**Kick-off: tray-carrying attendant robot**

Our event-services company builds the equipment it rents out. Exhibitors keep asking for something friendlier than a hostess with a basket. We want a white wheeled service robot that carries sweets and handouts through indoor trade fairs in an open tray in its head. The head turns and two simple arms wave. We need 50 a year.

**Use**
- Tray: 3 kg, at least 300 mm across and 50 mm deep, removable for washing.
- Rim 850 to 1,050 mm above the floor.
- Passes a 700 mm gap with the arms in any position.
- At most 30 kg with a full tray, so that two people can load it into a van.
- At least 0.5 m/s; 1:12 ramps; 5 mm of unevenness under any one wheel.
- Head turns at least 70° each way; arms swing at least 50° forward.
- Four hours at an average 50 W. It charges overnight from our 29.2 V, 2 A chargers, which have a 5.5 x 2.1 mm barrel plug.

**Visitors and safety**
- An arm survives a 100 N outward pull at its tip.
- The robot stays upright and whole when someone leans on the front or back of the rim with 200 N straight down.
- It notices people ahead, and stops short of a stair or stage edge on a dry floor at full speed, also down a ramp.
- A red latching stop button from our 22 mm range (22.5 mm panel hole) cuts drive power. The robot then holds on a ramp, yet staff can free it and push it away.

**Service and money**
- Electronics can be changed at the stand without taking the outer body off.
- Parts and manufacture below 4,000 euros a robot, with tooling spread over three years.

Processes and suppliers are open.

# The design

## What a tall robot in a crowd has to stand

I calculate with the full 30 kg. A 1:12 ramp then pulls with 30 x 9.81 x 0.083 = 24 N. Starting up it at 1.5 m/s² adds 45 N. The rim is at 950 mm, so weight belongs low and the drive wheels must stay on the floor. A 100 N pull at an arm's tip, 181 mm below the shoulder, bends the shoulder with 18 N m.

X is forward, Y left and Z up, from the floor under the barrel's axis.

## Keeping both drive wheels on an uneven floor

Two drive wheels near the middle let the robot turn almost on the spot. Casters in front and behind keep it upright.

| Question | Option | Verdict |
|---|---|---|
| Base | six wheels on a rigid plate | at the foot of a 1:12 ramp the drive wheels hang 6.5 mm clear |
| | sprung drive wheels | springs that still grip in that dip press harder on a crest, and unload the casters |
| | **two rocking bogies** | chosen: each shares its load between a drive wheel and a front caster |
| Outer body | injection moulding | a very large tool for 150 bodies in three years |
| | hand-laid glass fibre | cheap mould, but hours of labour on every body |
| | **rotational moulding** | chosen: simple mould, hollow part |
| Neck | motor on the axis | blocks the cable's way |
| | **ring bearing, motor beside the axis** | chosen: the middle stays open |

Each bogie pivots 47 mm above the floor, 58 mm ahead of the axle. With the caster trailing, its two contacts are 125 mm apart. The 4.5° of tilt therefore follows a step of almost 10 mm. Rubber buffers end the tilt. I estimate that the drive wheels carry 43 % of the weight, 127 N laden.

The outer cheek alone locates a bogie, with 0.5 mm of play. The inner one floats by about 2 mm each way, which absorbs bending errors.

## A frame inside, a skin outside

A 5 mm steel base plate, four slotted posts and a 5 mm aluminium deck carry everything. The shell is only a skin, so its moulding scatter matters little: the neck opening is 3 mm larger than the neck ring all round. The 2.9 kg battery hangs through the plate, with its underside 39 mm above the floor.

## Drives

| Axis | Needs | Has |
|---|---|---|
| Each wheel, 150 mm | 0.92 N m on the ramp; 69 N x 0.075 / 2 = 2.6 N m when starting up it | 2.7 N m rated, 5 peak |
| Each wheel brake | 0.92 N m to hold on the ramp | 2 N m, spring-applied |
| Each shoulder | below 0.45 N m (0.55 kg at 96 mm, 60° forward) | 1.5 N m rated |
| Head | below 0.5 N m (6 kg at the rim's radius, 30°/s in 0.25 s) | 2 N m rated; 0.4 N m x 102/17 before losses |

The wheel sits 33 mm outside the gearhead's face, on the gearhead's own bearings, so the motor supplier must confirm that load.

Pushing an arm forward at its tip with 100 N would put 18 N m on a servo that stalls at 3. A ball-detent coupling therefore lets go at 1.8 N m, and a dog on the hub meets hard stops 5° beyond the range. The coupling re-engages at one angle only, so the arm finds its zero again.

The outward pull goes into two 6802 bearings with centres 20 mm apart: 18 / 0.020 = 900 N each. The 12 mm end of the shaft sees 107 MPa.

The head does not nod, since that would spill the tray.

## Stopping before an edge

The brakes give 2 x 2 / 0.075 = 53 N, or 1.8 m/s² at 30 kg. From the motors' 0.59 m/s, with 50 ms of delay, the robot would need 210 mm down the ramp, which leaves too little against a fall. The controller must therefore hold it to 0.5 m/s, where the model still has 0.59, and it then stops in about 95 mm on the level and 155 mm down the ramp. Four floor sensors look 250 to 265 mm beyond the front casters, along the tracks of casters and drive wheels. Two more watch behind, where speed is held to 0.25 m/s. Two sonars and a zone sensor behind the visor look for people ahead; a third sonar looks back.

The red latching stop button, in a 22.5 mm hole, opens two relays in series and drops both brakes. A hold-to-run button lifts the brakes for pushing, while the motors stay off.

## Materials and processes at 50 a year

| Pieces | Material | Process and what it asks |
|---|---|---|
| Body shell, head bowl | PA6, 4 and 3.5 mm | rotational moulding: even wall, large radii, openings routed afterwards |
| Door, visor | ABS; PC | cut flat, rolled hot: curved one way only |
| Tray | PETG | vacuum forming: 20° sides, and a knob in the floor to lift it by |
| Arms, shoulder cones | PA12 | powder printing: hollow, open for the powder |
| Base plate, bogies, battery cradle | S235 steel | laser, with bending for the last two: the bogies need reliefs beside their bends |
| Deck, head plate, shoulder brackets | aluminium 5052 | laser; the brackets are bent, then bored in line |
| Pivot blocks, caster spacers, sensor blocks | aluminium 6061 | sawn bar, drilled and tapped |
| Posts, neck pillars and stops | aluminium 6063 | sawn profile and tube |
| Bearing housings, hubs; shafts | aluminium 6061; stainless 303 | turning |
| Ring gear; pinion | acetal; brass | milling; hobbing |
| Circuit boards | FR4 | etched and assembled |

Bought: gearmotors with brake and encoder, servos, safety couplings, casters, drive wheels, turntable bearing, sensors, switches and battery. The charger's 29.2 V suits eight lithium iron phosphate cells, so the pack is 25.6 V, 10 Ah.

## Cables

The control board stands on an upright panel behind the door. Most leads pass through slots in the panel and are tied there. On either board, sockets that are alike have the same pins, so a wrong plug damages nothing. The head's cable climbs the neck axis and twists over its free length; 80° each way needs no slip ring.

## Assembly and service

1. Casters, sensors and bogies are built on the bench and fixed under the plate.
2. Cradle, battery, panel and posts follow, then the deck with neck drive and shoulders.
3. The shell, with its door and switches, goes over the frame. Its leads are plugged in through the door.
4. Hubs, cones and arms go on from outside, then neck ring, head and tray.

The control board's screws and plugs and the main fuse are within reach of the rear door. The battery is unplugged there and let down with its cradle.

## Check against the brief

| Target | Verdict |
|---|---|
| Rim 850–1,050 mm | met: 950 |
| Tray 300 x 50 mm, 3 kg, removable | size met: 339 across the top, 60 deep; removable: it only rests in the head; load to be tested |
| 700 mm gap | met over the arms: about 590 at their widest; to be checked on the wider hem, which must stay below 700 with its pressure strip |
| 30 kg laden | to be weighed: 24 + 3 = 27 planned, but a tally of the parts comes to about 27 + 3 = 30, right at the limit; a wider base and the pressure strip add to it, and with tipping lines 220 - 132 = 88 mm further out, the plate of 206 mm radius about doubles in area: (294 / 206)² = 2.0; so it must become aluminium with large cut-outs, the shell must be thinner, and the robot's weight and the plate's stiffness be worked out anew |
| 0.5 m/s | met: the motors give 0.59, and 0.5 remains once the controller limits it |
| 1:12 ramp | torque met; grip to be tested, as a 1.5 m/s² start needs friction of at least 69 / 127 = 0.54 |
| 5 mm unevenness | met for the drive wheels: almost 10; with 5 mm under one rear caster, the other hovers by as much; whether that will do is for the buyer to say, as a rocking rear axle would tip more easily |
| Head 70°, arms 50° | met: 80 and 60 |
| 4 h at 50 W, overnight charge | met: 256 Wh / 50 W = 5.1 h, or 4.6 h with a tenth kept back; 10 Ah / 2 A = 5 h, through a 5.5 x 2.1 mm socket in the skin |
| 100 N on an arm | to be tested; the bearings are the tight spot: their 900 N must first be compared with the chosen make's static rating, and they must move further apart if it is lower |
| 200 N on the rim | upright on the level by calculation: behind, 200 x 0.072 = 14 N m against 235 x 0.132 = 31; in front, 200 x 0.080 = 16 N m about the bogies' pivots may rock the body until the buffers catch it; nose up on a 1:12 ramp, the rear lever grows by 950 / 12 = 79 mm to 200 x 0.151 = 30 N m while the weight's 31 shrinks, so it can tip there; nose down, the slope and the bogies' tilt move the front of the rim 79 + 71 = 150 mm forward, to 163 mm beyond the front casters, and 200 x 0.163 = 33 N m stands against a weight's 235 x 0.155 = 36 that shrinks too, so it can also tip forward; the wider base must be worked out for both; bowl strength to be tested |
| Notices people ahead | to be tested |
| Stops short of edges, dry | to be tested: down the ramp 0.5² / (2 x 0.96) + 0.5 x 0.05 = 0.155 m calculated against 0.25, without the motors' own inertia |
| Stop, hold, push away | stop and hold met: 2 N m held against 0.92; the push is to be measured, as it turns the 40:1 gearheads backward; if it nears the 33 N that overturns the robot at the rim, freer-running gearheads are needed |
| Electronics at the stand | met for the circuit boards: the control board through the door, the head's boards from above with the tray lifted out |
| 4,000 euros | not costed: parts, manufacture and tooling shared by 150 robots must be added up before release; rotational moulding, laser-cut sheet, sawn bar and bought drives serve it |

Not acceptable among visitors:
- A level push at the rim overturns the empty, braked robot at about 235 x 132 / 950 = 33 N in the worst caster position. A wider base would spread beyond the hem, so hem, base plate, wheels, casters and floor sensors must all move out; the 700 mm gap leaves room.
- A 100 N sideways pull on an arm can tip a free-standing robot over. A raised arm's tip is 518 mm up, so every tipping line must lie 100 x 518 / 235 = 220 mm from the centre of gravity, with the bogies' tilt counted in; the rim then takes 235 x 220 / 950 = 54 N.
- There is no bumper or scanner. A pressure strip round the hem must act like the stop button, without hiding the sensors; how soft it must be has to be worked out.

Trade-offs I accept:
- On a wet ramp with friction of 0.3, stopping takes about 0.3 m even from 0.5 m/s, so staff set the controller to 0.4 m/s there, which brings it down to about 0.2 m.
- The brake release needs some charge, so the robot parks with a tenth left.
- Taking the shell off means removing head and arms first.

Open points, not yet in the model that follows:
- No release without them: wider base with its aluminium plate, thinner shell, pressure strip, 0.5 m/s limit.
- Needed before the wider base is drawn: the buyer's answer on the rear casters.

design.py (build123d, millimetres) builds the pieces and their assembly, and ends with product, the parts list, where each made piece names the folder of its shop programs. Its other words: bodies: what moves as one, the first standing still; joins: how the copies of a body hold; joints: a tree, each at 0 in the pose drawn; stops: copies that meet at the end of a range; couples: gears, screws, belts and cables; rolls: how it runs on the floor; cables: drawn only; order: each copy with the way it comes from, and how far; show: about six seconds of the product at work; along: threaded on before the wire is fixed; carries: the load of its use; yearly: how many are made in a year; spec: the ratings, loads, sizes and flows of such a product; drives: what moves each axis; tools: tool points with their payload. Part 1 of 4:

FILE: design.py
"""Serving robot with a tray head: two bogies with a drive wheel and a front caster each, two rear casters, two flipper arms and a turning head.

X is forward, Y is left, Z is up. Of a pair, the right copy comes first.
"""

import functools
import math

from build123d import *


UP = (Align.CENTER, Align.CENTER, Align.MIN)
DOWN = (Align.CENTER, Align.CENTER, Align.MAX)
SIDES, HANDS = (-1, 1), ("right", "left")
LEAD_IN, CORNER = 0.5, 5  # chamfer of seats, radius of sheet corners
CLEAR = {3: 3.4, 4: 4.5, 5: 5.5}  # clearance holes, ISO 273
TAP_DRILL, TAP_RUN = {3: 2.5, 4: 3.3, 5: 4.2, 6: 5}, 3  # core holes, and how far they run past a blind thread

# Body shell
WALL = 4
HEM_Z, HEM_R, HEM_ROUND = 112, 214, 8
TAPER, TOP_Z, SHOULDER_ROUND = 3.5, 686, 84
ARCH_Y, ARCH_BLEND = 158, 12
ARCH_LINE = ((109, HEM_Z), (80, 270), (19, 412))  # radius and height: hem, middle, tip
NECK_X, COLLAR_R, COLLAR_Z, COLLAR_ROUND, COLLAR_BLEND = -18, 110, 695, 6, 4
SHOULDER_Z, TOE = 608, 10  # each shoulder axis leaves the neck axis a little forward
BOSS_FACE, BOSS_R, BOSS_FLARE, BOSS_LENGTH, BOSS_ROUND, BOSS_BLEND = 196, 74, 3.5, 100, 7, 14
FLANGE_R, ARCH_FLANGE_R = 186, 100  # inner edge of the hem's flange, wide enough for a wheel to slide off
SHELL_SCREW_R, SHELL_SCREW_ANGLES, SHELL_INSERT_D, SHELL_PILOT_D = 196, (0, 41, -41, 118, -118, 136, -136, 180), 6.4, 11
INSERT_SUNK = 1  # so that a thin wall is still clamped
NECK_HOLE_D, SHOULDER_HOLE_D = 206, 44  # room for the moulding to stand 3 off the frame
STOP_ANGLE, STOP_TILT, STOP_HOLE_D = 154, 31, 22.5  # stop button: 22 mm mounting hole, IEC 60947-5-1
# Brake release, main switch and charging socket lie in the skin to the left of the door: height and hole. The socket is low, so a tug on its lead tips nothing
SKIN_ANGLE, SKIN_CONTROLS = 145, {"release": (560, STOP_HOLE_D), "switch": (500, STOP_HOLE_D), "jack": (200, 8.3)}

# Rear door
DOOR_ANGLE, DOOR_Z0, DOOR_Z1, DOOR_ROUND, DOOR_GAP = 15, 172, 498, 10, 1.2
HINGE_HEIGHTS, HINGE_LENGTH, HINGE_LEAF, HINGE_T, KNUCKLE_D = (250, 422), 36, 14, 1.2, 4.4
HINGE_HOLE_OUT, HINGE_HOLE_PITCH, HINGE_INSERT_D = 9.5, 22, 4  # M3 heat-set inserts
LATCH_ANGLE, LATCH_Z, LATCH_D, LATCH_HOLE_D, CAM_REACH = 174, 400, 16, 16.5, 27  # quarter-turn latch
CAM_T, CAM_SQUARE = 2, 6
JAMB_ANGLE, JAMB_Z0, JAMB_Z1, JAMB_T = 3, 200, 470, 3  # strip that the door shuts on; of the shell's nylon, so that both swell alike
BOND = 0.1  # glue line

# Head
HEAD_POSE = -25
HEAD_RANGE = 80  # to each side
HEAD_WALL = 3.5
HEAD_Z, RIM_Z, RIM_R, FLARE, CHIN_ROUND, RIM_ROUND, RIM_HOLE_R = 738, 950, 191, 5, 36, 5, 173
BEAD, BEAD_SLOPE = 4, 30  # the rim is a bead that stands proud of the wall, and slopes back to it
HEAD_HOLE_D, BOWL_SCREW_R, BOWL_CLOCK_D = 140, 82, 12
VISOR_TOP, VISOR_SIDE_Z, VISOR_SLOPE, VISOR_TIP = 938, 898, 23.5, 3  # the lower edge lies in a sloping plane
VISOR_T, VISOR_GAP, RECESS = 1, 1.2, 1.2
EYE_ANGLE, EYE_Z, EYE_D, EYE_HOLE_D = 29, 903, 40, 40.5
LENS_D, LENS_NOSE, LENS_FLANGE_D, LENS_FLANGE_T, LENS_ROOM_D, LENS_ROOM, EYE_SCREW_R = 39.8, 6.8, 58, 7, 34, 4, 24.5
RANGER_Z, RANGER_D, RANGER_NOSE = 855, 14, 5.2  # range sensor behind the visor
TRAY_T, TRAY_FLANGE_R, TRAY_R = 1.5, 181, 169.5
TRAY_DEPTH, TRAY_DRAFT, TRAY_ROUND, TRAY_LIP_ROUND = 60, 20, 16, 4
GRIP_R, GRIP_H, GRIP_DRAFT, GRIP_ROUND = 28, 28, 5, 6  # the tray has no opening; it is lifted by a knob formed in its floor
NECK_D = 200
NECK_WALL, NECK_FELT_T = 2, 1.5  # the felt narrows the gap, and clears the ring by 1.5

# Arms: distances along the shoulder axis, from the neck axis
CONE_GAP = 4  # takes up the moulding's scatter, and lets no finger in
CONE_AT, CONE_LENGTH, CONE_R, CONE_BELLY_R, ROOT_R = BOSS_FACE + CONE_GAP, 50, 69, 60, 44
CONE_WALL, CONE_END, SOCKET_D, SOCKET_LENGTH, SOCKET_PLAY, SPIGOT_D = 3, 4, 44, 30, 0.25, 24
ARM_WALL, ARM_ROOT_T, ARM_SCREW_X, ARM_BOSS_D, ARM_BOSS_H = 2.5, 4.5, 28, 11, 11
ARM_BACK, ARM_FORWARD = 20, 60
# Sections of the arm from root to tip: inner edge (down, out), outer edge (down, out), half width
ARM_ROWS = (((44, 0), (-44, 0), 44), ((43, 4), (-38, 13), 42), ((44, 7), (-20, 27), 39), ((47, 9), (10, 38), 36),
            ((56, 9), (44, 44), 33), ((80, 8), (80, 44), 33), ((112, 4), (112, 40), 33), ((142, -1), (142, 32), 32),
            ((165, -5), (165, 22), 28), ((181, -6), (181, 14), 20), ((189, -4), (189, 7), 12), ((192, -1), (192, 3), 4))

# Shoulder drive
SERVO_AT, BRACKET_END, BRACKET_T, BRACKET_BEND, BRACKET_W, BRACKET_DROP = 62, 135, 5, 7.5, 60, 34  # U bracket under the deck
BRACKET_SCREWS = [(s, y) for s in (84, 117) for y in (-22, 22)]
SERVO_SIZE, SERVO_OFFSET, SERVO_HOLES, SERVO_PILOT_D, SERVO_PILOT = (48, 32, 34), 8, (38, 24), 14, 3
PILOT_PLAY = 0.1  # the servo's and the housing's pilot are so much under their bores
# A pulled arm lifts the coupling's balls out of their seats, and the hard stops take the rest. The seats match at one angle only,
# so the arm has its zero again once the servo has swept from stop to stop, as it does at each start and after each overload
COUPLING_AT, COUPLING_D, COUPLING_LENGTH, COUPLING_SCREW = 71, 32, 46, 5.5
COUPLING_TORQUE = 1.8  # N m, against the servo's stall at 3
BEARING_BORE, BEARING_D, BEARING_W = 15, 24, 5  # 6802
BEARING_SPAN, END_FLOAT = 25, 0.2  # over both bearings; the cap never preloads them
HOUSING_D, HOUSING_LENGTH, HOUSING_PILOT_D, HOUSING_PILOT, LIP_D, HOUSING_SCREW_R = 55, 26, 30, 2.5, 21, 22
CAP_T, DOG_ANGLE, DOG_H, OVERRUN = 3, 40, 3.5, 5  # hard stops lie OVERRUN degrees beyond each range
SHAFT_AT, SHAFT_FLAT_AT, SHAFT_FLAT_LENGTH, SHAFT_KEY = 106, 4.2, 10, 10
SHAFT_STEPS = ((9.98, 11), (14, 28), (15.005, 35), (17.5, 50), (15.005, 59), (11.98, 73))  # diameter, and where it ends; seats k6
HUB_AT, HUB_D, HUB_BORE, HUB_SEAT, HUB_ROOM_D, CROSS_SCREW_AT = 165, 32, 12, 14.5, 17, 226
HUB_FLATS, HUB_FLAT_LENGTH = 26, 31  # they carry the arm's torque
FELT_D, FELT_BORE, FELT_T = 70, 32.2, 2  # it is centred by the hub before it is stuck on

# Base
PLATE_R, PLATE_T = 206, 5
AXLE_X, TRACK, WHEEL_D, WHEEL_W, WHEEL_RIM_D = 30, 390, 150, 36, 100
MOTOR_Y, GEARHEAD, GEARHEAD_PCD, GEARHEAD_PILOT_D, GEARHEAD_PILOT = 162, 60, 70, 24, 3  # 60 mm gearhead face
GEARHEAD_LENGTH, MOTOR_LEAD, MOTOR_LENGTH = 42, 140, 155  # from that face, with brake and encoder
WHEEL_SEAT, WHEEL_HUB_LENGTH, BACK_WASHER_T = 10, 28.5, 2  # the hub bears on a steel washer, not on the shaft's narrow shoulder
WHEEL_NOTCH, GEARHEAD_NOTCH = (150, 158), (76, 116)  # in the plate: width, and where it begins
CASTER_R, CASTER_ANGLE, CASTER_WHEEL_D, CASTER_WHEEL_W, CASTER_H, TRAIL = 176, 153, 50, 20, 69, 25
FRONT_CASTER_AT, FRONT_CASTER_TURN = (180, 56), 17  # as far forward as the hem allows
CASTER_POSE = (-27, -90, 0, 0)  # swivel of each caster, the rear pair first
CASTER_PLATE, CASTER_PLATE_T, CASTER_HOLES, CASTER_TURN, CASTER_BORE = 50, 2, 38, 145, 25  # the spacer block is as large as the plate
# A drop sensor on each rear spacer block sees the floor 115 behind the casters; from the speed in reverse the brakes stop the robot in 50
DROP_SIZE, DROP_Z, DROP_DIP, DROP_SCREWS, DROP_LEAD, DROP_TAP = (36, 16, 13), 91, 25, 14, (-14, 26), 9
# Four more look ahead, one along each front caster's track and one along each drive wheel's, to 265 and 250 beyond the casters.
# Laden, and with 50 ms of delay, the brakes alone stop the robot in 130 on the level and in 210 down a 1:12 ramp
FRONT_DROPS, FRONT_DROP_Z, FRONT_DROP_DIP = {"caster": (140, 114, -8), "wheel": (123, 156, 11)}, 93, 18  # place and toe of each block
SENSOR_BLOCK, SENSOR_BLOCK_SCREWS, SENSOR_BLOCK_TAP = (28, 12, 22), (-10, 1), 6.5
# The body stands on the rear casters and on the pivots of two bogies. Each bogie shares its load between a drive wheel and a front caster,
# so each side follows the floor by itself, and the drive wheels carry 43 % of the weight with no spring that lifts the body.
# The pivots lie low, so braking does not unload the wheels, and a laden start up a 1:12 ramp lifts no trailing caster under 2 m/s2
# It drives forward at 0.59 m/s; the controller holds it to 0.25 m/s in reverse, and ramps at 1.5 m/s2
PIVOT_X, PIVOT_Z, BOGIE_TILT = 88, 47, 4.5  # each way; either end of a 1:12 ramp asks 3.7
BOGIE_T, BOGIE_INSIDE, BOGIE_EYE, BOGIE_RIM = 5, 112, 10, 33  # sheet, between the cheeks, and their reach round pivot and axle
BOGIE_BENDS, BOGIE_NECK = (103, 127), (140, 150)  # where the bends begin and end, and where the arm to the caster leaves the shelf, inside and outside
PIVOT_D, PIVOT_THREAD, BUSH_D, BUSH_LENGTH, BUSH_FLANGE_D, BUSH_FLANGE_T = 8, 11, 10, 5.5, 15, 1
# The outer cheek alone locates a bogie, between its bush's flange and a thrust washer; the inner floats by 2 each way, which takes up both bends
PIVOT_LENGTH, INNER_PIVOT_LENGTH, THRUST_T = 8, 10, 1.5  # shoulders of the two screws
BLOCK_SIZE, BLOCK_SCREWS, BLOCK_DOWELS, BLOCK_GRIP = (20, 108, 70), 60, 84, 0.02  # one dowelled block carries both pivots
BUFFER_AT, BUFFER_D, BUFFER_T, STEM_D, STEM_SLOT = (134, 66), 20, 3, 8, (18, 12)  # a rubber washer ends the tilt each way; the slot clears the stem by 2 there
CRADLE_X, CRADLE_LENGTH, CRADLE_W, CRADLE_Z, CRADLE_T, CRADLE_BAR = -54, 98, 224, 31, 2, 17
CRADLE_FLANGE, CRADLE_SCREWS = 22, (-34, 12)
BATTERY_SIZE, BATTERY_ROUND, MAT_T = (77, 181, 167), 5, 6
OUTLET_AT, OUTLET_SIZE = (-22, -39), (20, 12, 4)  # the sealed outlet of the battery's two leads
TRIM_WALL, TRIM_LIP = 1.5, 2.5  # rubber edge round the battery's opening
BATTERY_PLAY = 1  # all round inside that edge, so that the largest case slides through
BAR_SIZE, BAR_PITCH, BAR_POST, BAR_STUD, PAD_T = (120, 30, 8), 100, 100, 8, 8  # battery clamp; its foam is squeezed by a quarter
SPEAKER_X, SPEAKER_HOLES, GRILLE_PITCH, GRILLE_HOLE_D = 135, 42, 9, 5
SONAR_AT, SONAR_TURN, SENSOR_SCREWS, SENSOR_LEAD_D = (173, 26), 15, 32, 12  # two look ahead and one behind
GROMMET_HOLE_D, GROMMET_X = 26, 90  # passes a motor's plug

# Frame and neck drive
POST, POST_PITCH, POST_CORE_D, POST_TAP = 20, 180, 4.2, 15  # 20 x 20 profile with 6 mm slots
DECK_Z, DECK_T, DECK_R, DECK_X0, DECK_X1, DECK_NOTCH = 651, 5, 155, -122, 92, (26, 144)
RACE_H, RACE_LIFT, OUTER_RACE, INNER_RACE = 10, 2, (168, 182, 200), (143, 155, 167)  # bore, screw circle, outside
DOWEL_D, DOWEL_LENGTH, DOWEL_OUT, GEAR_DOWEL_ANGLE = 4, 12, 4, 22.5  # two stand out of each race, and locate it on the deck or the ring gear on it
DOWEL_GRIP, DOWEL_FIT = 0.008, 0.02  # m6 in the race, and a slip fit in its mate
PLATE_CLOCK_D, DECK_CLOCK_D, DOWEL_SLOT = 4.3, 4.5, 5  # the first dowel of a pair locates; the second only clocks, in a wider hole or a slot
MODULE, RING_TEETH, PINION_TEETH, PRESSURE, GEAR_T = 1.5, 102, 17, 20, 8
RING_BACKLASH, PINION_BACKLASH, RING_ADDENDUM, RING_ROOT_ROUND = 0.2, 0.1, 1.3, 0.8
PINION_Z, PINION_HUB_D, PINION_HUB, PINION_FACE, PINION_BORE = 659, 14, 8, 10, 6
NECK_MOTOR_PCD, NECK_MOTOR_SCREWS, NECK_MOTOR_PILOT_D, NECK_MOTOR_LENGTH = 31, (90, 150, 210, 270), 12, 78  # 37 mm gearmotor face
LUG_W, LUG_R, LUG_ROUND, LUG_TEETH, NECK_STOP_R = 24, 52, 3.5, 7, 62  # the ring gear's lug runs between two stops
HOME_LENGTH, HOME_GAP, TARGET_H = 45, 1, 2.2  # the home sensor looks up at a screw head in that lug
HEAD_PLATE_T, SPACER_D, SPACER_WALL = 5, 10, 2

# Electrics; places on the panel and the boards are measured from their middles
PANEL_Z, PANEL_SIZE, PANEL_SCREW_Y = 375, (200, 310, 4), 135
# The control board's screws and plugs, and the fuse, all lie within the door's clear opening
BOARD_AT, BOARD_SIZE, BOARD_T, BOARD_HOLE_D, STANDOFF = (6, 14), (96, 210), 1.6, 3.2, 12
SOCKET_X, SLOT_X, SLOT_Y, SLOT_SIZE = 41, 66, 57, (94, 16)
BOARD_HOLES = [(side * SOCKET_X, y) for side in SIDES for y in (-100, 0, 100)]
TIE_X, TIE_PITCH, TIE_HOLES, TIE_HOLE_D = 51, 12, 16, 4  # each lead is tied to the panel where it passes a slot
CONTROLS_Y, CONTROLS = -120, {"skin": (-22, 20), "fuse": (10, 12)}  # the plug of main switch and charging socket, and the fuse: place across, thread
INLET_X, INLET_SIZE, INLET_SCREWS, INLET_POLES, INLET_NOTCH = 39, (8.5, 16), 25, 7.2, (24, 14)  # XT60 panel socket for the battery
# Sockets of the control board: family, ways and place. Sockets that are alike have the same pins, so a wrong plug does no harm
SOCKETS = {"supply": ("XT", 2, -14, -98), "charger": ("VH", 3, 16, -98),
           **{f"{hand} {name}": (family, ways, -side * SOCKET_X, y) for hand, side in zip(HANDS, SIDES) for name, family, ways, y in (
               ("rear drop", "XH", 3, -89), ("front drop", "PH", 4, -77), ("sonar", "XH", 3, -65), ("wheel", "VH", 8, -26), ("servo", "EH", 3, 66))},
           "rear sonar": ("XH", 3, SOCKET_X, -53), "neck motor": ("XH", 6, SOCKET_X, 22), "home": ("PH", 3, SOCKET_X, 48), "head": ("PH", 6, SOCKET_X, 85),
           "speaker": ("EH", 2, -SOCKET_X, -53), "stop": ("XH", 4, -SOCKET_X, 85), "release": ("XH", 2, -20, 98)}
HEAD_BOARD_X, HEAD_BOARD_SIZE, HEAD_BOARD_HOLES = 38, (40, 70), (30, 60)
HEAD_SOCKETS = {"feed": ("XH", 6, -10, 0), "right eye": ("XH", 2, 14, -17), "left eye": ("XH", 2, 14, 17), "ranger": ("XH", 4, 14, 0)}
EYE_SOCKET_Y = -12
# JST and XT30 headers: pitch, ends, width, height, and height with the plug
SOCKET_SIZES = {"XH": (2.5, 2.4, 5.75, 7, 10), "EH": (2.5, 2.5, 3.8, 6, 8), "PH": (2, 1.9, 4.5, 6, 8), "VH": (3.96, 0, 8.5, 11, 16), "XT": (5, 0.2, 5.2, 8, 16)}
PIN_HOLE_D = {"VH": 1.7, "XT": 1.8}  # in the board, for the power headers

# Sizes that follow from those above
PLATE_Z = HEM_Z - PLATE_T
AXLE_Z = WHEEL_D / 2
DECK_TOP = DECK_Z + DECK_T
GEAR_Z = DECK_TOP + RACE_LIFT + RACE_H
GEAR_D = NECK_D - 2 * NECK_WALL - 0.4
PINION_X = MODULE * (RING_TEETH - PINION_TEETH) / 2
NECK_RATIO = RING_TEETH / PINION_TEETH
HEAD_PLATE_Z = HEAD_Z - HEAD_PLATE_T
BATTERY_Z = CRADLE_Z + CRADLE_T + MAT_T
BAR_Z = HEM_Z + BAR_POST
BOGIE_FLOOR = CASTER_H + BOGIE_T
PIVOT_PLAY = PIVOT_LENGTH - BUSH_FLANGE_T - BOGIE_T - THRUST_T
BLOCK_FACE = MOTOR_Y - BUSH_FLANGE_T - PIVOT_PLAY / 2
HOUSING_SEAT = BEARING_SPAN + END_FLOAT
ARM_AT = CONE_AT + CONE_LENGTH
HUB_LENGTH = ARM_AT - CONE_END - HUB_AT
CAP_AT = BRACKET_END + HOUSING_LENGTH
POSTS = [(NECK_X + i * POST_PITCH / 2, j * POST_PITCH / 2) for i in (-1, 1) for j in SIDES]


def tan(degrees):
    return math.tan(math.radians(degrees))


def polar(r, degrees):
    return r * math.cos(math.radians(degrees)), r * math.sin(math.radians(degrees))


def ring(r, count, first=0):
    """Evenly spaced places on a circle."""
    return [polar(r, first + 360 * k / count) for k in range(count)]


def corners(across, along=None):
    """The four corners of a hole pattern about the origin."""
    return [(i * across / 2, j * (along or across) / 2) for i in (-1, 1) for j in (-1, 1)]


def barrel_r(z):
    return HEM_R - (z - HEM_Z) * tan(TAPER)


def head_r(z):
    return RIM_R - BEAD - (RIM_Z - z) * tan(FLARE)


def on_cone(r, z, angle, lean):
    """On a wall that leans inward by lean: z points out of it, y up along it."""
    out, up = polar(1, lean)
    return Plane((*polar(r, angle), z), x_dir=(*polar(1, angle + 90), 0), z_dir=(*polar(out, angle), up)).location


def on_barrel(angle, z):
    return on_cone(barrel_r(z), z, angle, TAPER)


def on_head(angle, z):
    return on_cone(head_r(z), z, angle, -FLARE)


def shoulder(side):
    """On the neck axis: z points out along the shoulder's axis, x down."""
    return Plane((NECK_X, 0, SHOULDER_Z), x_dir=(0, 0, -1), z_dir=(*polar(1, side * (90 - TOE)), 0)).location


def spindle(side):
    """As shoulder, but turned so that y points forward on both sides."""
    return shoulder(side) * Rot(0, 0, 90 + 90 * side)


def axle(side):
    """On the gearhead's face: z points out along the axle, x up."""
    return Plane((AXLE_X, side * MOTOR_Y, AXLE_Z), x_dir=(0, 0, 1), z_dir=(0, side, 0)).location


def caster(side, front):
    """On the floor under a caster's swivel: x points outward, square to its plate."""
    (x, y), turn = (FRONT_CASTER_AT, FRONT_CASTER_TURN) if front else (polar(CASTER_R, CASTER_ANGLE), CASTER_TURN)
    return Pos(x, side * y) * Rot(0, 0, side * turn)


def drop_seat(side, front=False):
    """On a flank of a rear caster's spacer, or of a sensor block in front: z points out of it, x along the sensor's beam."""
    width, z, dip = (SENSOR_BLOCK[1], FRONT_DROP_Z, FRONT_DROP_DIP) if front else (CASTER_PLATE, DROP_Z, DROP_DIP)
    ahead, down = polar(1, dip)
    return Plane((0, side * width / 2, z), x_dir=(ahead, 0, -down), z_dir=(0, side, 0)).location


def pivot(side, inner=False):
    """On the face of a bogie's outer or inner cheek that looks at the block: z points away from the block along the pivot."""
    return Plane((PIVOT_X, side * (MOTOR_Y - BOGIE_INSIDE * inner), PIVOT_Z), x_dir=(0, 0, 1), z_dir=(0, -side if inner else side, 0)).location


def socket_turn(x):
    """The control board's sockets lie along its nearest edge."""
    return 90 * round(x / SOCKET_X)


def hinge(z):
    """On the knuckle's axis at the door's right edge: y runs up along it, and the door lies toward -x."""
    return on_barrel(180 + DOOR_ANGLE, z) * Pos(0, 0, KNUCKLE_D / 2)


def leaf(way):
    """From the knuckle to the wall under one leaf; way is 1 on the shell and -1 on the door."""
    return Rot(0, way * math.degrees(HINGE_HOLE_OUT / HEM_R), 0) * Pos(way * HINGE_HOLE_OUT, 0, 0.25 - KNUCKLE_D / 2)


def hinge_holes(way):
    return [hinge(z) * leaf(way) * Pos(0, k * HINGE_HOLE_PITCH / 2) for z in HINGE_HEIGHTS for k in (-1, 1)]


def stop_seat():
    """On the rounded shoulder behind the neck: z points out of the shell."""
    middle_z = TOP_Z - SHOULDER_ROUND
    middle_r = barrel_r(middle_z) - SHOULDER_ROUND * math.hypot(1, tan(TAPER))
    return Rot(0, 0, STOP_ANGLE) * Pos(middle_r, 0, middle_z) * Rot(0, STOP_TILT, 0) * Pos(0, 0, SHOULDER_ROUND)


def under_plate(at, side, turn=0):
    return Pos(at[0], side * at[1], PLATE_Z) * Rot(0, 0, side * turn)


def flat(place):
    return place.position.X, place.position.Y


FLIP = Rot(180, 0, 0)
NECK = Pos(NECK_X, 0, 0)
HEAD = NECK * Rot(0, 0, HEAD_POSE)
PINION = NECK * Pos(PINION_X, 0, 0) * Rot(0, 0, HEAD_POSE * NECK_RATIO)
BLOCK_Y = BLOCK_FACE - BLOCK_SIZE[1] / 2
BLOCKS = [Pos(PIVOT_X, side * BLOCK_Y, PLATE_Z) for side in SIDES]
BOGIE_STOPS = [(BUFFER_AT[0], side * BUFFER_AT[1]) for side in SIDES]
CASTERS = [caster(side, front) for front in (False, True) for side in SIDES]
FORKS = [Pos(place.position) * Rot(0, 0, turn) for place, turn in zip(CASTERS, CASTER_POSE)]
CASTER_AXLES = [place * Pos(-TRAIL, 0, CASTER_WHEEL_D / 2) * Rot(-90, 0, 0) for place in FORKS]
SONARS = [under_plate(SONAR_AT, side, SONAR_TURN) for side in SIDES] + [under_plate((-SONAR_AT[0], 0), 1, 180)]
SENSOR_BLOCKS = [Pos(x, side * y) * Rot(0, 0, side * toe) for x, y, toe in FRONT_DROPS.values() for side in SIDES]
DROPS = [place * drop_seat(-SIDES[k % 2], front=k >= 2) for k, place in enumerate(CASTERS[:2] + SENSOR_BLOCKS)]
PANEL = Plane((POSTS[0][0] - POST / 2, 0, PANEL_Z), x_dir=(0, -1, 0), z_dir=(-1, 0, 0)).location
INLET = PANEL * Pos(INLET_X, CONTROLS_Y)
BOARD = PANEL * Pos(*BOARD_AT, PANEL_SIZE[2] + STANDOFF)
HEAD_BOARD = HEAD * Pos(HEAD_BOARD_X, 0, HEAD_Z + STANDOFF)
EYES = [HEAD * on_head(side * EYE_ANGLE, EYE_Z) * Pos(0, 0, -0.3 - LENS_NOSE - LENS_FLANGE_T) for side in SIDES]
LATCH = on_barrel(LATCH_ANGLE, LATCH_Z)
SKIN = {name: on_barrel(SKIN_ANGLE, z) for name, (z, _) in SKIN_CONTROLS.items()}

# Hole patterns that two pieces share
SHELL_SCREWS = [polar(SHELL_SCREW_R, angle) for angle in SHELL_SCREW_ANGLES]
CASTER_SCREWS = [flat(place * Pos(*at)) for place in CASTERS for at in corners(CASTER_HOLES)]
SPACER_SCREWS, BOGIE_SCREWS = CASTER_SCREWS[:8], CASTER_SCREWS[8:]
SHELL_PILOTS = [at for at in SPACER_SCREWS if math.hypot(*at) > FLANGE_R]  # these screws' heads locate the shell
CRADLE_HOLES = [(x, side * (CRADLE_W / 2 + CRADLE_FLANGE - 9)) for x in CRADLE_SCREWS for side in SIDES]
BAR_HOLES = [(CRADLE_X + k * BAR_PITCH / 2, 0) for k in (-1, 1)]
BLOCK_TAPS, BLOCK_PINS = ring(BLOCK_SCREWS / 2, 2, 90), ring(BLOCK_DOWELS / 2, 2, 90)
BLOCK_HOLES, PLATE_DOWELS = [[flat(place * Pos(*at)) for place in BLOCKS for at in pattern] for pattern in (BLOCK_TAPS, BLOCK_PINS)]
SENSOR_HOLES = [flat(place * Pos(0, k * SENSOR_SCREWS / 2)) for place in SONARS for k in (-1, 1)]
SENSOR_HOLES += [flat(place * Pos(x, 0)) for place in SENSOR_BLOCKS for x in SENSOR_BLOCK_SCREWS]
DROP_HOLES = [flat(place * Pos(DROP_LEAD[0], 0, DROP_LEAD[1])) for place in DROPS]
SPEAKER_SCREWS = [(SPEAKER_X + x, y) for x, y in corners(SPEAKER_HOLES)]
GROMMETS = [(GROMMET_X, side * (MOTOR_Y - MOTOR_LEAD)) for side in SIDES]
BRACKET_HOLES = [flat(shoulder(side) * Pos(0, y, s)) for side in SIDES for s, y in BRACKET_SCREWS]
SERVO_SCREWS = [(x - SERVO_OFFSET, y) for x, y in corners(*SERVO_HOLES)]
HOUSING_SCREWS = ring(HOUSING_SCREW_R, 4, 45)
RACE_SCREWS = ring(INNER_RACE[1] / 2, 4, 45)
RACE_DOWELS = [polar(INNER_RACE[1] / 2, angle) for angle in (0, 90)]  # the first lies in line with the pinion and so sets the mesh
GEAR_DOWELS = ring(OUTER_RACE[1] / 2, 2, GEAR_DOWEL_ANGLE)
PILLARS, GEAR_SCREWS = ring(OUTER_RACE[1] / 2, 4, 45), ring(OUTER_RACE[1] / 2, 4)
NECK_STOP_ANGLE = 180 - HEAD_RANGE - OVERRUN - math.degrees(math.asin((LUG_W + SPACER_D) / 2 / NECK_STOP_R))
NECK_STOPS = [flat(NECK * Pos(*polar(NECK_STOP_R, side * NECK_STOP_ANGLE))) for side in SIDES]
NECK_MOTOR_HOLES = [polar(NECK_MOTOR_PCD / 2, a) for a in NECK_MOTOR_SCREWS]
BOWL_SCREWS = ring(BOWL_SCREW_R, 4)
HEAD_STANDOFFS = [(HEAD_BOARD_X + x, y) for x, y in corners(*HEAD_BOARD_HOLES)]
PANEL_SCREWS = corners(POST_PITCH, 2 * PANEL_SCREW_Y)
PANEL_STANDOFFS = [(BOARD_AT[0] + x, BOARD_AT[1] + y) for x, y in BOARD_HOLES]
INLET_HOLES = [(INLET_X, CONTROLS_Y + k * INLET_SCREWS / 2) for k in (-1, 1)]
EYE_SCREWS = ring(EYE_SCREW_R, 2)  # to either side, since the plug comes from below
ARM_SCREWS = ring(ARM_SCREW_X, 2)


# ---------------------------------------------------------------- Shells

def top_outer_corner(sketch):
    return sketch.vertices().group_by(Axis.Y)[-1].sort_by(Axis.X)[-1]


def shoulder_boss(side, inset):
    """Its face is toed like the cone; its flank runs along y, the way that the mould opens."""
    root, face = [Plane(Pos(0, -side * depth) * shoulder(side) * Pos(0, 0, BOSS_FACE)) for depth in (BOSS_LENGTH, inset)]
    with BuildPart() as boss:
        with BuildSketch(root):
            Circle(BOSS_R + BOSS_FLARE - inset)
        with BuildSketch(face):
            Circle(BOSS_R - inset)
        loft(ruled=True)
        fillet(boss.faces().sort_by(Axis(face.origin, face.z_dir))[-1].edges(), BOSS_ROUND - inset)
    return boss.part


@functools.cache
def body_form(inset=0):
    """The body's outer shape; with an inset, the room inside its wall."""
    bosses = [shoulder_boss(side, inset) for side in SIDES]
    with BuildPart() as form:
        # Barrel with rounded shoulders
        with BuildSketch(Plane.XZ) as barrel:
            low, high = HEM_Z + inset, TOP_Z - inset
            Polygon((0, low), (barrel_r(low) - inset, low), (barrel_r(high) - inset, high), (0, high), align=None)
            fillet(top_outer_corner(barrel), SHOULDER_ROUND - inset)
        revolve(axis=Axis.Z)
        # An arch over each drive wheel
        for side in SIDES:
            foot = (AXLE_X, side * ARCH_Y, 0)
            with BuildSketch(Plane(foot, x_dir=(0, -side, 0), z_dir=(-side, 0, 0))):
                with BuildLine():
                    flank = ThreePointArc(*[(r - 1.05 * inset, max(z, low)) for r, z in ARCH_LINE])
                    Polyline(flank @ 1, (0, (flank @ 1).Y), (0, low), flank @ 0)
                make_face()
            revolve(axis=Axis(foot, (0, 0, 1)))
            fillet(form.edges(Select.NEW).filter_by(GeomType.BSPLINE), ARCH_BLEND + inset)
        fillet(form.edges().group_by(Axis.Z)[0], HEM_ROUND - inset)
        # A boss under each shoulder cone
        for boss in bosses:
            add(boss)
            fillet(form.edges(Select.NEW), BOSS_BLEND + inset)
        # Collar round the neck
        with BuildSketch(Plane.XZ.shift_origin((NECK_X, 0, 0))) as collar:
            with Locations((0, COLLAR_Z - inset)):
                Rectangle(COLLAR_R - inset, 25, align=(Align.MIN, Align.MAX))
            fillet(top_outer_corner(collar), COLLAR_ROUND - inset)
        revolve(axis=Axis((NECK_X, 0, 0), (0, 0, 1)))
        fillet(form.edges(Select.NEW), COLLAR_BLEND + inset)
    return form.part


def door_opening():
    """The opening as seen from behind: across, and up."""
    half = [polar(barrel_r(z), DOOR_ANGLE)[1] + DOOR_GAP / 2 for z in (DOOR_Z0, DOOR_Z1)]
    with BuildSketch() as opening:
        Polygon((-half[0], DOOR_Z0), (half[0], DOOR_Z0), (half[1], DOOR_Z1), (-half[1], DOOR_Z1), align=None)
        fillet(opening.vertices(), DOOR_ROUND)
    return opening.sketch


def hem_opening():
    with BuildSketch() as opening:
        Circle(FLANGE_R)
        with Locations(*[(AXLE_X, side * ARCH_Y) for side in SIDES]):
            Circle(ARCH_FLANGE_R)
    return opening.sketch


def make_body_shell():
    outside, room, hem, door = body_form(), body_form(WALL), hem_opening(), door_opening()
    with BuildPart() as shell:
        add(outside)
        add(room, mode=Mode.SUBTRACT)
        extrude(Pos(0, 0, HEM_Z - 1) * hem, WALL + 2, mode=Mode.SUBTRACT)
        extrude(Plane.YZ.offset(-HEM_R) * door, 60, dir=(1, 0, 0), mode=Mode.SUBTRACT)
        with Locations((NECK_X, 0, COLLAR_Z)):
            Hole(NECK_HOLE_D / 2, 3 * WALL)
        with Locations(*[shoulder(side) * Pos(0, 0, BOSS_FACE) for side in SIDES]):
            Hole(SHOULDER_HOLE_D / 2, 2 * WALL)
        with Locations(stop_seat()):
            Hole(STOP_HOLE_D / 2, 2 * WALL)
        for name, (_, d) in SKIN_CONTROLS.items():
            with Locations(SKIN[name]):
                Hole(d / 2, 2 * WALL)
        with Locations(*hinge_holes(1)):
            Hole(HINGE_INSERT_D / 2, 2 * WALL)
        with Locations(*[(x, y, HEM_Z) for x, y in SHELL_SCREWS]):
            Hole(SHELL_INSERT_D / 2, WALL + 1)
        with Locations(*[(x, y, HEM_Z) for x, y in SHELL_PILOTS]):
            Hole(SHELL_PILOT_D / 2, WALL + 1)
    return shell.part


def barrel_section(angle, z0, z1, depth, t):
    """A strip of wall in section, depth under the barrel's outside."""
    lean = math.hypot(1, tan(TAPER))
    with BuildSketch(Plane((0, 0, 0), x_dir=(*polar(1, angle), 0), z_dir=(*polar(1, angle - 90), 0))) as section:
        outer = [(barrel_r(z) - depth * lean, z) for z in (z0, z1)]
        inner = [(r - t / lean, z - t * tan(TAPER) / lean) for r, z in outer]
        Polygon(inner[0], *outer, inner[1], align=None)
    return section.sketch


DOOR_HALF = DOOR_ANGLE - math.degrees(DOOR_GAP / 2 / HEM_R)


def make_door():
    section = barrel_section(180 - DOOR_HALF, DOOR_Z0 + DOOR_GAP, DOOR_Z1 - DOOR_GAP, 0, WALL)
    with BuildPart() as door:
        revolve(section, Axis.Z, 2 * DOOR_HALF)
        fillet(door.edges().sort_by(SortBy.LENGTH)[:4], DOOR_ROUND - DOOR_GAP / 2)
        with Locations(*hinge_holes(-1)):
            Hole(HINGE_INSERT_D / 2, 2 * WALL)
        with Locations(LATCH):
            Hole(LATCH_HOLE_D / 2, 2 * WALL)
    return door.part


def make_door_jamb():
    section = barrel_section(180 - DOOR_ANGLE - JAMB_ANGLE, JAMB_Z0, JAMB_Z1, WALL + BOND, JAMB_T)
    with BuildPart() as jamb:
        revolve(section, Axis.Z, 2 * JAMB_ANGLE)
    return jamb.part


def head_band(outer, inner):
    """A cone between two depths under the head's outside."""
    with BuildPart() as band:
        with BuildSketch(Plane.XZ):
            Polygon((head_r(HEAD_Z) - inner, HEAD_Z), (head_r(HEAD_Z) - outer, HEAD_Z), (head_r(RIM_Z) - outer, RIM_Z), (head_r(RIM_Z) - inner, RIM_Z), align=None)
        revolve(axis=Axis.Z)
    return band.part


def visor_wedge(grow):
    """The visor's field as seen from the side, grown all round."""
    top, side_z, reach = VISOR_TOP + grow, VISOR_SIDE_Z - grow * math.hypot(1, tan(VISOR_SLOPE)), RIM_R + 10
    tip = (VISOR_SIDE_Z + VISOR_TIP - VISOR_TOP) / tan(VISOR_SLOPE) - grow
    with BuildPart() as wedge:
        with BuildSketch(Plane.XZ):
            Polygon((tip, top), (tip, side_z - tip * tan(VISOR_SLOPE)), (reach, side_z - reach * tan(VISOR_SLOPE)), (reach, top), align=None)
        extrude(amount=reach, both=True)
    return wedge.part


@functools.cache
def head_form(inset=0):
    """The head's outer shape; with an inset, the room inside its wall."""
    recess = head_band(-5, RECESS + inset) & visor_wedge(1.15 * inset)
    if inset:
        recess = fillet(recess.edges() - recess.faces().sort_by(SortBy.AREA)[-1].edges(), 1.2 * inset)
    low, high = HEAD_Z + inset, RIM_Z - inset
    crown, edge, under = [Vector(RIM_R - RIM_ROUND, RIM_Z - RIM_ROUND) + polar(RIM_ROUND - inset, angle) for angle in (90, 0, BEAD_SLOPE - 90)]
    root = under.Y - (under.X - head_r(under.Y) + inset) / (tan(90 - BEAD_SLOPE) - tan(FLARE))
    with BuildPart() as form:
        with BuildSketch(Plane.XZ) as bowl:
            with BuildLine():
                Polyline(crown, (0, high), (0, low), (head_r(low) - inset, low), (head_r(root) - inset, root), under)
                ThreePointArc(under, edge, crown)
            make_face()
            fillet(bowl.vertices().group_by(Axis.Y)[0].sort_by(Axis.X)[-1], CHIN_ROUND - inset)
        revolve(axis=Axis.Z)
        add(recess, mode=Mode.SUBTRACT)
    return form.part


def make_head_bowl():
    outside, room = head_form(), head_form(HEAD_WALL)
    with BuildPart() as bowl:
        add(outside)
        add(room, mode=Mode.SUBTRACT)
        with Locations((0, 0, RIM_Z)):
            Hole(RIM_HOLE_R, 2 * HEAD_WALL)
        for d, places in ((HEAD_HOLE_D, [(0, 0)]), (CLEAR[5], BOWL_SCREWS), (BOWL_CLOCK_D, PILLARS)):
            with Locations(*[(x, y, HEAD_Z) for x, y in places]):
                Hole(d / 2, 2 * HEAD_WALL)
        with Locations(*[on_head(side * EYE_ANGLE, EYE_Z) for side in SIDES]):
            Hole(EYE_D / 2, 12)
        with Locations(on_head(0, RANGER_Z)):
            Hole(RANGER_D / 2, 12)
    return bowl.part


VISOR_DEPTH = RECESS - 2 * BOND - VISOR_T


def make_visor():
    skin = (head_band(VISOR_DEPTH, RECESS) & visor_wedge(-VISOR_GAP)).faces().sort_by(SortBy.AREA)[-1]
    with BuildPart() as visor:
        thicken(skin, -VISOR_T)
        with Locations(*[on_head(side * EYE_ANGLE, EYE_Z) for side in SIDES]):
            Hole(EYE_HOLE_D / 2, 12)
    return visor.part


def make_eye_lens():
    with BuildPart() as lens:
        Cylinder(LENS_FLANGE_D / 2, LENS_FLANGE_T, align=UP)
        Cylinder(LENS_D / 2, LENS_FLANGE_T + LENS_NOSE, align=UP)
        chamfer(lens.edges().sort_by(Axis.Z)[-1], LEAD_IN)
        Cylinder(LENS_ROOM_D / 2, LENS_ROOM, align=UP, mode=Mode.SUBTRACT)
        with Locations(*EYE_SCREWS):
            Hole(3 / 2)
    return lens.part


def tray_line(flange_r, wall=0):
    """The tray's top face in section, from its middle outward; with a wall, its underside. The head's rim is z = 0."""
    top, floor, knob = TRAY_T - wall, -TRAY_DEPTH - wall, GRIP_H - TRAY_DEPTH - wall
    side_r = lambda z: TRAY_R + z * tan(TRAY_DRAFT) + wall * math.hypot(1, tan(TRAY_DRAFT))
    grip_r = lambda z: GRIP_R - (z + TRAY_DEPTH) * tan(GRIP_DRAFT) - wall * math.hypot(1, tan(GRIP_DRAFT))
    rounds = {(grip_r(knob), knob): GRIP_ROUND - wall, (grip_r(floor), floor): GRIP_ROUND + wall, (side_r(floor), floor): TRAY_ROUND + wall, (side_r(top), top): TRAY_LIP_ROUND - wall}
    with BuildLine() as line:
        Polyline((0, knob), *rounds, (flange_r, top))
        for corner, radius in rounds.items():
            fillet(line.vertices().sort_by_distance(corner)[0], radius)
    return line.line


def make_tray():
    top, under = tray_line(TRAY_FLANGE_R), tray_line(TRAY_FLANGE_R, TRAY_T)
    with BuildPart() as tray:
        with BuildSketch(Plane.XZ):
            with BuildLine():
                add([top, under])
                Line((0, GRIP_H - TRAY_DEPTH), (0, GRIP_H - TRAY_DEPTH - TRAY_T))
                Line((TRAY_FLANGE_R, 0), (TRAY_FLANGE_R, TRAY_T))
            make_face()
        revolve(axis=Axis.Z)
    return tray.part


def make_tube(d, wall, length):
    with BuildPart() as tube:
        with BuildSketch():
            Circle(d / 2)
            Circle(d / 2 - wall, mode=Mode.SUBTRACT)
        extrude(amount=length)
    return tube.part


def make_neck_ring():
    with BuildPart() as neck:
        Cylinder(NECK_D / 2, HEAD_Z - GEAR_Z, align=UP)
        Hole(NECK_D / 2 - NECK_WALL)
        chamfer(neck.edges(Select.LAST).filter_by(GeomType.CIRCLE), LEAD_IN)
    return neck.part


# ---------------------------------------------------------------- Arms

def arm_sections(inset):
    sections = []
    for k, (inner, outer, half) in enumerate(ARM_ROWS[:-2] if inset else ARM_ROWS):
        a, b = Vector(inner[0], 0, inner[1]), Vector(outer[0], 0, outer[1])
        across = (a - b).normalized()
        plane = Plane((a + b) / 2, x_dir=across, z_dir=across.cross(Vector(0, 1, 0)))
        slant = 1.6 if k == 0 else 1.1  # the dome leans over its root
        with BuildSketch(plane.offset(inset if k == 0 else 0)) as section:
            with BuildLine():
                Spline([(((a - b).length / 2 - slant * inset) * c, (half - slant * inset) * s) for c, s in ring(1, 16) + [(1, 0)]], tangents=((0, 1), (0, 1)))
            make_face()
        sections.append(section.sketch.face())
    return sections


def make_arm():
    """Root on z = 0, hanging along +x."""
    outside, room = arm_sections(0), arm_sections(ARM_WALL)
    with BuildPart() as hollow:
        loft(room)
        Cylinder(ROOT_R + 5, ARM_ROOT_T, align=UP, mode=Mode.SUBTRACT)
    with BuildPart() as arm:
        loft(outside)
        add(hollow.part, mode=Mode.SUBTRACT)
        with Locations(*ARM_SCREWS):
            Cylinder(ARM_BOSS_D / 2, ARM_BOSS_H, align=UP)
            Cylinder(5 / 2, ARM_BOSS_H - 1.5, align=UP, mode=Mode.SUBTRACT)  # for M4 heat-set inserts
        Cylinder(SPIGOT_D / 2 + 0.2, 2 * ARM_WALL, align=UP, mode=Mode.SUBTRACT)  # takes the cone's spigot, and lets the powder out
    return arm.part


def make_shoulder_cone():
    """Rim on z = 0; the cross screw comes in from +y."""
    floor, cross = CONE_LENGTH - CONE_END, Plane.ZX.shift_origin((0, 0, CROSS_SCREW_AT - CONE_AT))
    with BuildPart() as envelope:
        with BuildSketch(Plane.XZ):
            with BuildLine():
                flank = ThreePointArc((CONE_R, 0), (CONE_BELLY_R, CONE_LENGTH / 2), (ROOT_R + 1, CONE_LENGTH))
                Polyline(flank @ 1, (0, CONE_LENGTH), (0, 0), flank @ 0)
            make_face()
        revolve(axis=Axis.Z)
    with BuildPart() as cone:
        with BuildSketch(Plane.XZ):
            with BuildLine():
                flank = ThreePointArc((CONE_R, 0), (CONE_BELLY_R, CONE_LENGTH / 2), (ROOT_R + 1, CONE_LENGTH))
                lining = ThreePointArc((CONE_R - CONE_WALL, 0), (CONE_BELLY_R - CONE_WALL, CONE_LENGTH / 2), (ROOT_R, floor))
                Line(flank @ 0, lining @ 0)
                Polyline(flank @ 1, (0, CONE_LENGTH), (0, floor - SOCKET_LENGTH), (SOCKET_D / 2, floor - SOCKET_LENGTH), (SOCKET_D / 2, floor), lining @ 1)
            make_face()
        revolve(axis=Axis.Z)
        with BuildSketch(cross):
            Circle(8)
        extrude(amount=CONE_R)
        add(envelope.part, mode=Mode.INTERSECT)
        with Locations((0, 0, CONE_LENGTH)):
            Cylinder(SPIGOT_D / 2, ARM_WALL, align=UP)
        chamfer(cone.edges().sort_by(Axis.Z)[-1], LEAD_IN)
        with BuildSketch(Plane.XY.offset(floor)):
            Circle(HUB_D / 2 + SOCKET_PLAY)
            Rectangle(HUB_FLATS + 2 * SOCKET_PLAY, SOCKET_D, mode=Mode.INTERSECT)
        extrude(amount=-SOCKET_LENGTH, mode=Mode.SUBTRACT)
        chamfer(cone.edges(Select.LAST).group_by(Axis.Z)[0], 1)
        with Locations(cross.offset(CONE_R)):
            Cylinder(CLEAR[5] / 2, CONE_R, align=DOWN, mode=Mode.SUBTRACT)
            Cylinder(9.5 / 2, CONE_R - SOCKET_D / 2, align=DOWN, mode=Mode.SUBTRACT)
        with Locations(*[(x, y, CONE_LENGTH) for x, y in ARM_SCREWS]):
            Hole(CLEAR[4] / 2, CONE_END + 1)
    return cone.part


# ---------------------------------------------------------------- Base

def bent_strip(points, t, radius=None):
    """A bent sheet seen along its bends. The points run along its middle, and the usual inner radius is t."""
    with BuildSketch() as strip:
        with BuildLine():
            FilletPolyline(*points, radius=(radius or t) + t / 2)
        trace(line_width=t)
    return strip.sketch


def sheet_corners(part, t):
    """The edges that run through a sheet at its corners."""
    return part.edges().filter_by(GeomType.LINE).filter_by(lambda edge: abs(edge.length - t) < 0.001)


def hole_pattern(sizes):
    """A sketch of round holes, from pairs of a diameter and its places."""
    with BuildSketch() as holes:
        for d, places in sizes:
            with Locations(*places):
                Circle(d / 2)
    return holes.sketch


PLATE_TAPS = ((5, [(CRADLE_X + x, y) for x, y in CRADLE_HOLES] + BAR_HOLES), (3, SPEAKER_SCREWS))
PLATE_REAMED = ((DOWEL_D + DOWEL_FIT, [(x, y) for x, y in PLATE_DOWELS if abs(y) > BLOCK_Y]),)  # each block's outer dowel
PLATE_DRILLED = ((CLEAR[3], SENSOR_HOLES), (PLATE_CLOCK_D, [(x, y) for x, y in PLATE_DOWELS if abs(y) < BLOCK_Y]))


def battery_outline(grow=0):
    return BATTERY_SIZE[0] + 2 * grow, BATTERY_SIZE[1] + 2 * grow, BATTERY_ROUND + grow


def make_base_plate():
    grille = [(SPEAKER_X + x, y) for x, y in [(0, 0)] + ring(GRILLE_PITCH, 6) + ring(2 * GRILLE_PITCH, 12)]
    holes = hole_pattern(((CLEAR[5], POSTS + SHELL_SCREWS + SPACER_SCREWS + BLOCK_HOLES + BOGIE_STOPS), (GRILLE_HOLE_D, grille),
                       (SENSOR_LEAD_D, [flat(place) for place in SONARS] + DROP_HOLES), (GROMMET_HOLE_D, GROMMETS), *PLATE_TAPS, *PLATE_DRILLED, *PLATE_REAMED))
    with BuildPart() as plate:
        with BuildSketch() as outline:
            Circle(PLATE_R)
            for width, start in (WHEEL_NOTCH, GEARHEAD_NOTCH):
                with Locations(*[(AXLE_X, side * (start + PLATE_R / 2)) for side in SIDES]):
                    Rectangle(width, PLATE_R, mode=Mode.SUBTRACT)
            fillet(outline.vertices().filter_by(lambda v: abs(v.Y) > 1), 3)
            with Locations((CRADLE_X, 0)):
                RectangleRounded(*battery_outline(BATTERY_PLAY + TRIM_WALL), mode=Mode.SUBTRACT)
        extrude(amount=PLATE_T)
        extrude(holes, PLATE_T, mode=Mode.SUBTRACT)
    return plate.part


def make_battery_cradle():
    height, half, middle = PLATE_Z - CRADLE_Z, CRADLE_W / 2, CRADLE_T / 2
    wing = ((half - middle, middle), (half - middle, height - middle), (half + CRADLE_FLANGE, height - middle))
    strip = bent_strip([(-y, z) for y, z in wing[::-1]] + list(wing), CRADLE_T)
    with BuildPart() as cradle:
        extrude(Plane.YZ * strip, CRADLE_LENGTH / 2, both=True)
        fillet(sheet_corners(cradle, CRADLE_T), CORNER)
        with BuildSketch(Plane.XZ):
            with Locations((0, height / 2)):
                RectangleRounded(CRADLE_LENGTH - 2 * CRADLE_BAR, height - 2 * CRADLE_BAR, 3)
        extrude(amount=half, both=True, mode=Mode.SUBTRACT)
        with Locations(*[(x, y, height) for x, y in CRADLE_HOLES]):
            Hole(CLEAR[5] / 2, 2 * CRADLE_T)
    return cradle.part


def make_pad(length, width, t):
    with BuildPart() as pad:
        with BuildSketch():
            RectangleRounded(length, width, 3)
        extrude(amount=t)
    return pad.part


def make_battery_mat():
    return make_pad(*BATTERY_SIZE[:2], MAT_T)


def make_clamp_pad():
    return make_pad(BATTERY_SIZE[0] - 7, BAR_SIZE[1] - 2, PAD_T)

def make_battery_clamp():
    with BuildPart() as bar:
        with BuildSketch():
            RectangleRounded(*BAR_SIZE[:2], 6)
            with GridLocations(BAR_PITCH, 0, 2, 1):
                Circle(CLEAR[5] / 2, mode=Mode.SUBTRACT)
        extrude(amount=BAR_SIZE[2])
    return bar.part


SPACERS = {"Neck pillar": HEAD_PLATE_Z - GEAR_Z, "Neck stop": GEAR_Z + GEAR_T - DECK_TOP}


def make_neck_pillar():
    return make_tube(SPACER_D, SPACER_WALL, SPACERS["Neck pillar"])


def make_neck_stop():
    return make_tube(SPACER_D, SPACER_WALL, SPACERS["Neck stop"])


BLOCK_TAP, SHAFT_TAP = 13, 12  # depths of thread
SPACER_ENDS = [Pos(x, y, z) * turn for x, y in corners(CASTER_HOLES) for z, turn in ((PLATE_Z, Location()), (CASTER_H, FLIP))]
SPACER_FLANKS = [drop_seat(side) * Pos(*at) for side in SIDES for at in ring(DROP_SCREWS / 2, 2)]


def make_caster_spacer():
    """The floor is z = 0. Either flank takes the drop sensor, so one block serves both rear casters."""
    with BuildPart() as spacer:
        with BuildSketch(Plane.XY.offset(CASTER_H)):
            Rectangle(CASTER_PLATE, CASTER_PLATE)
            Circle(CASTER_BORE / 2, mode=Mode.SUBTRACT)
        extrude(amount=PLATE_Z - CASTER_H)
        for size, depth, places in ((5, BLOCK_TAP, SPACER_ENDS), (3, DROP_TAP, SPACER_FLANKS)):
            with Locations(*places):
                Cylinder(size / 2, depth, align=DOWN, mode=Mode.SUBTRACT)
                Cylinder(TAP_DRILL[size] / 2, depth + TAP_RUN, align=DOWN, mode=Mode.SUBTRACT)
    return spacer.part


SENSOR_BLOCK_FLANK = [drop_seat(1, front=True) * Pos(*at) for at in ring(DROP_SCREWS / 2, 2)]


def make_sensor_block():
    """The floor is z = 0. The sensor's threads run right through, so it serves either side."""
    with BuildPart() as block:
        with Locations((0, 0, PLATE_Z)):
            Box(*SENSOR_BLOCK, align=DOWN)
        with Locations(*SENSOR_BLOCK_FLANK):
            Hole(3 / 2)
        with Locations(*[(x, 0, PLATE_Z) for x in SENSOR_BLOCK_SCREWS]):
            Hole(3 / 2, SENSOR_BLOCK_TAP)
            Hole(TAP_DRILL[3] / 2, SENSOR_BLOCK_TAP + TAP_RUN - 1)
    return block.part


def make_left_bogie():
    """In its place: a shelf that reaches forward over the caster. A cheek is bent down on each side, and runs back past the pivot block, the outer one to the gearhead."""
    rear, front = BOGIE_BENDS
    inside, foot, low, top = MOTOR_Y - BOGIE_INSIDE, CASTER_H - BOGIE_T, PIVOT_Z - BOGIE_EYE, AXLE_Z + BOGIE_RIM
    near, far, middle = inside - BOGIE_T / 2, MOTOR_Y + BOGIE_T / 2, CASTER_H + BOGIE_T / 2
    strip = bent_strip(((near, PIVOT_Z), (near, middle), (far, middle), (far, PIVOT_Z)), BOGIE_T)
    pad = [flat(caster(1, True) * Pos(i * CASTER_PLATE / 2, j * CASTER_PLATE / 2)) for i, j in ((-1, -1), (1, -1), (1, 1))]
    inner_tail = [(PIVOT_X - BOGIE_EYE, foot), (PIVOT_X - BOGIE_EYE, low)]
    outer_tail = [(rear - BOGIE_T, foot), (AXLE_X + BOGIE_RIM, top), (AXLE_X - BOGIE_RIM, top), (AXLE_X - BOGIE_RIM, low)]
    with BuildPart() as bogie:
        extrude(Plane.YZ.offset(rear) * strip, front - rear, dir=(1, 0, 0))
        # Arm to the caster
        with BuildSketch(Plane.XY.offset(CASTER_H)) as arm:
            Polygon((front, inside + BOGIE_T), (BOGIE_NECK[0], inside + BOGIE_T), *pad, (BOGIE_NECK[1], pad[-1][1]), (front, MOTOR_Y - BOGIE_T), align=None)
            fillet(arm.vertices().filter_by(lambda v: v.X > front + 1), CORNER)
        extrude(amount=BOGIE_T)
        # Cheeks, each parted from its bend by a relief
        for y, tail in ((inside - BOGIE_T, inner_tail), (MOTOR_Y, outer_tail)):
            with BuildSketch(Plane.XZ.offset(-y)) as cheek:
                Polygon((front, low), (front, foot), *tail, align=None)
                fillet(cheek.vertices().filter_by(lambda v: v.X < PIVOT_X or v.Y < PIVOT_Z), CORNER)
                with Locations((rear - BOGIE_T / 2, foot)):
                    SlotCenterToCenter(BOGIE_T, BOGIE_T, rotation=90, mode=Mode.SUBTRACT)
            extrude(amount=-BOGIE_T)
        with Locations(pivot(1)):
            Hole(BUSH_D / 2)  # H7, both in line
        with BuildSketch(Plane.XZ.offset(-MOTOR_Y)):
            with Locations((AXLE_X, AXLE_Z)):
                Circle(GEARHEAD_PILOT_D / 2 + 0.15)
                with PolarLocations(GEARHEAD_PCD / 2, 4, 45):
                    Circle(CLEAR[5] / 2)
        extrude(amount=-BOGIE_T, mode=Mode.SUBTRACT)
        with BuildSketch(Plane.XY.offset(CASTER_H)):
            with Locations(BUFFER_AT):
                SlotOverall(*STEM_SLOT)
            with Locations(*BOGIE_SCREWS[4:]):
                Circle(5 / 2)
        extrude(amount=BOGIE_T, mode=Mode.SUBTRACT)
    return bogie.part


def make_right_bogie():
    return mirror(make_left_bogie(), Plane.XZ)


BLOCK_ENDS = [Plane((0, side * BLOCK_SIZE[1] / 2, PIVOT_Z - PLATE_Z), z_dir=(0, side, 0)).location for side in SIDES]


def make_pivot_block():
    """Its top face lies on z = 0; both ends are alike, so it serves either side."""
    with BuildPart() as block:
        Box(*BLOCK_SIZE, align=DOWN)
        for size, places in ((6, BLOCK_ENDS), (5, BLOCK_TAPS)):
            with Locations(*places):
                Hole(size / 2, BLOCK_TAP)
                Hole(TAP_DRILL[size] / 2, BLOCK_TAP + TAP_RUN)
        with Locations(*BLOCK_PINS):
            Hole((DOWEL_D - BLOCK_GRIP) / 2, DOWEL_LENGTH - DOWEL_OUT)
            Hole((DOWEL_D - 0.2) / 2, DOWEL_LENGTH - DOWEL_OUT + LEAD_IN)
    return block.part


def shelf_height(z, angle):
    """Where the shelf's face at height z meets the front edge of a buffer, once the caster has risen by angle."""
    lever = BUFFER_AT[0] + BUFFER_D / 2 - PIVOT_X
    return round(PIVOT_Z + (z - PIVOT_Z) * math.hypot(1, tan(angle)) + lever * tan(angle), 1)


STEM_COLLAR = PLATE_Z - shelf_height(BOGIE_FLOOR, BOGIE_TILT) - BUFFER_T
STEM_LENGTH = PLATE_Z - shelf_height(CASTER_H, -BOGIE_TILT) + BUFFER_T


def make_bogie_stop():
    """Hangs from z = 0. A buffer under its collar stops the caster on the way up, and one on its end washer on the way down."""
    with BuildPart() as stop:
        Cylinder(BUFFER_D / 2, STEM_COLLAR, align=DOWN)
        Cylinder(STEM_D / 2, STEM_LENGTH, align=DOWN)
        chamfer(stop.edges().sort_by(Axis.Z)[0], LEAD_IN)
        Hole(5 / 2, BLOCK_TAP)
        Hole(TAP_DRILL[5] / 2, BLOCK_TAP + TAP_RUN)
        with Locations((0, 0, -STEM_LENGTH)):
            Hole(4 / 2, SHAFT_TAP)
            Hole(TAP_DRILL[4] / 2, SHAFT_TAP + TAP_RUN)
    return stop.part


# ---------------------------------------------------------------- Frame

def post_outline():
    """The 20 x 20 profile, corner by corner."""
    half, mouth, lip, room, shelf, floor, root, edge = POST / 2, 3.1, 1.8, 5.5, 3.4, 6.1, 2.8, 0.8
    slot = [(half, mouth), (half - lip, mouth), (half - lip, room), (half - shelf, room), (half - floor, root)]
    face = [(half, edge - half)] + [(x, -y) for x, y in slot] + slot[::-1] + [(half, half - edge)]
    return [(x * c - y * s, x * s + y * c) for c, s in ((1, 0), (0, 1), (-1, 0), (0, -1)) for x, y in face]


def make_post():
    length = DECK_Z - HEM_Z
    with BuildPart() as post:
        with BuildSketch():
            Polygon(*post_outline(), align=None)
            Circle(POST_CORE_D / 2, mode=Mode.SUBTRACT)
        extrude(amount=length)
        with Locations((0, 0, 0), (0, 0, length)):
            Hole(5 / 2, POST_TAP)
    return post.part


DECK_TAPS = ((5, BRACKET_HOLES + NECK_STOPS), (8, [(NECK_X - NECK_STOP_R, 0)]))
DECK_DOWELS = [(NECK_X + x, y) for x, y in RACE_DOWELS]
DECK_DRILLED = ((CLEAR[3], [(NECK_X + PINION_X + x, y) for x, y in NECK_MOTOR_HOLES]), (NECK_MOTOR_PILOT_D + 0.1, [(NECK_X + PINION_X, 0)]), (DECK_CLOCK_D, DECK_DOWELS[1:]))
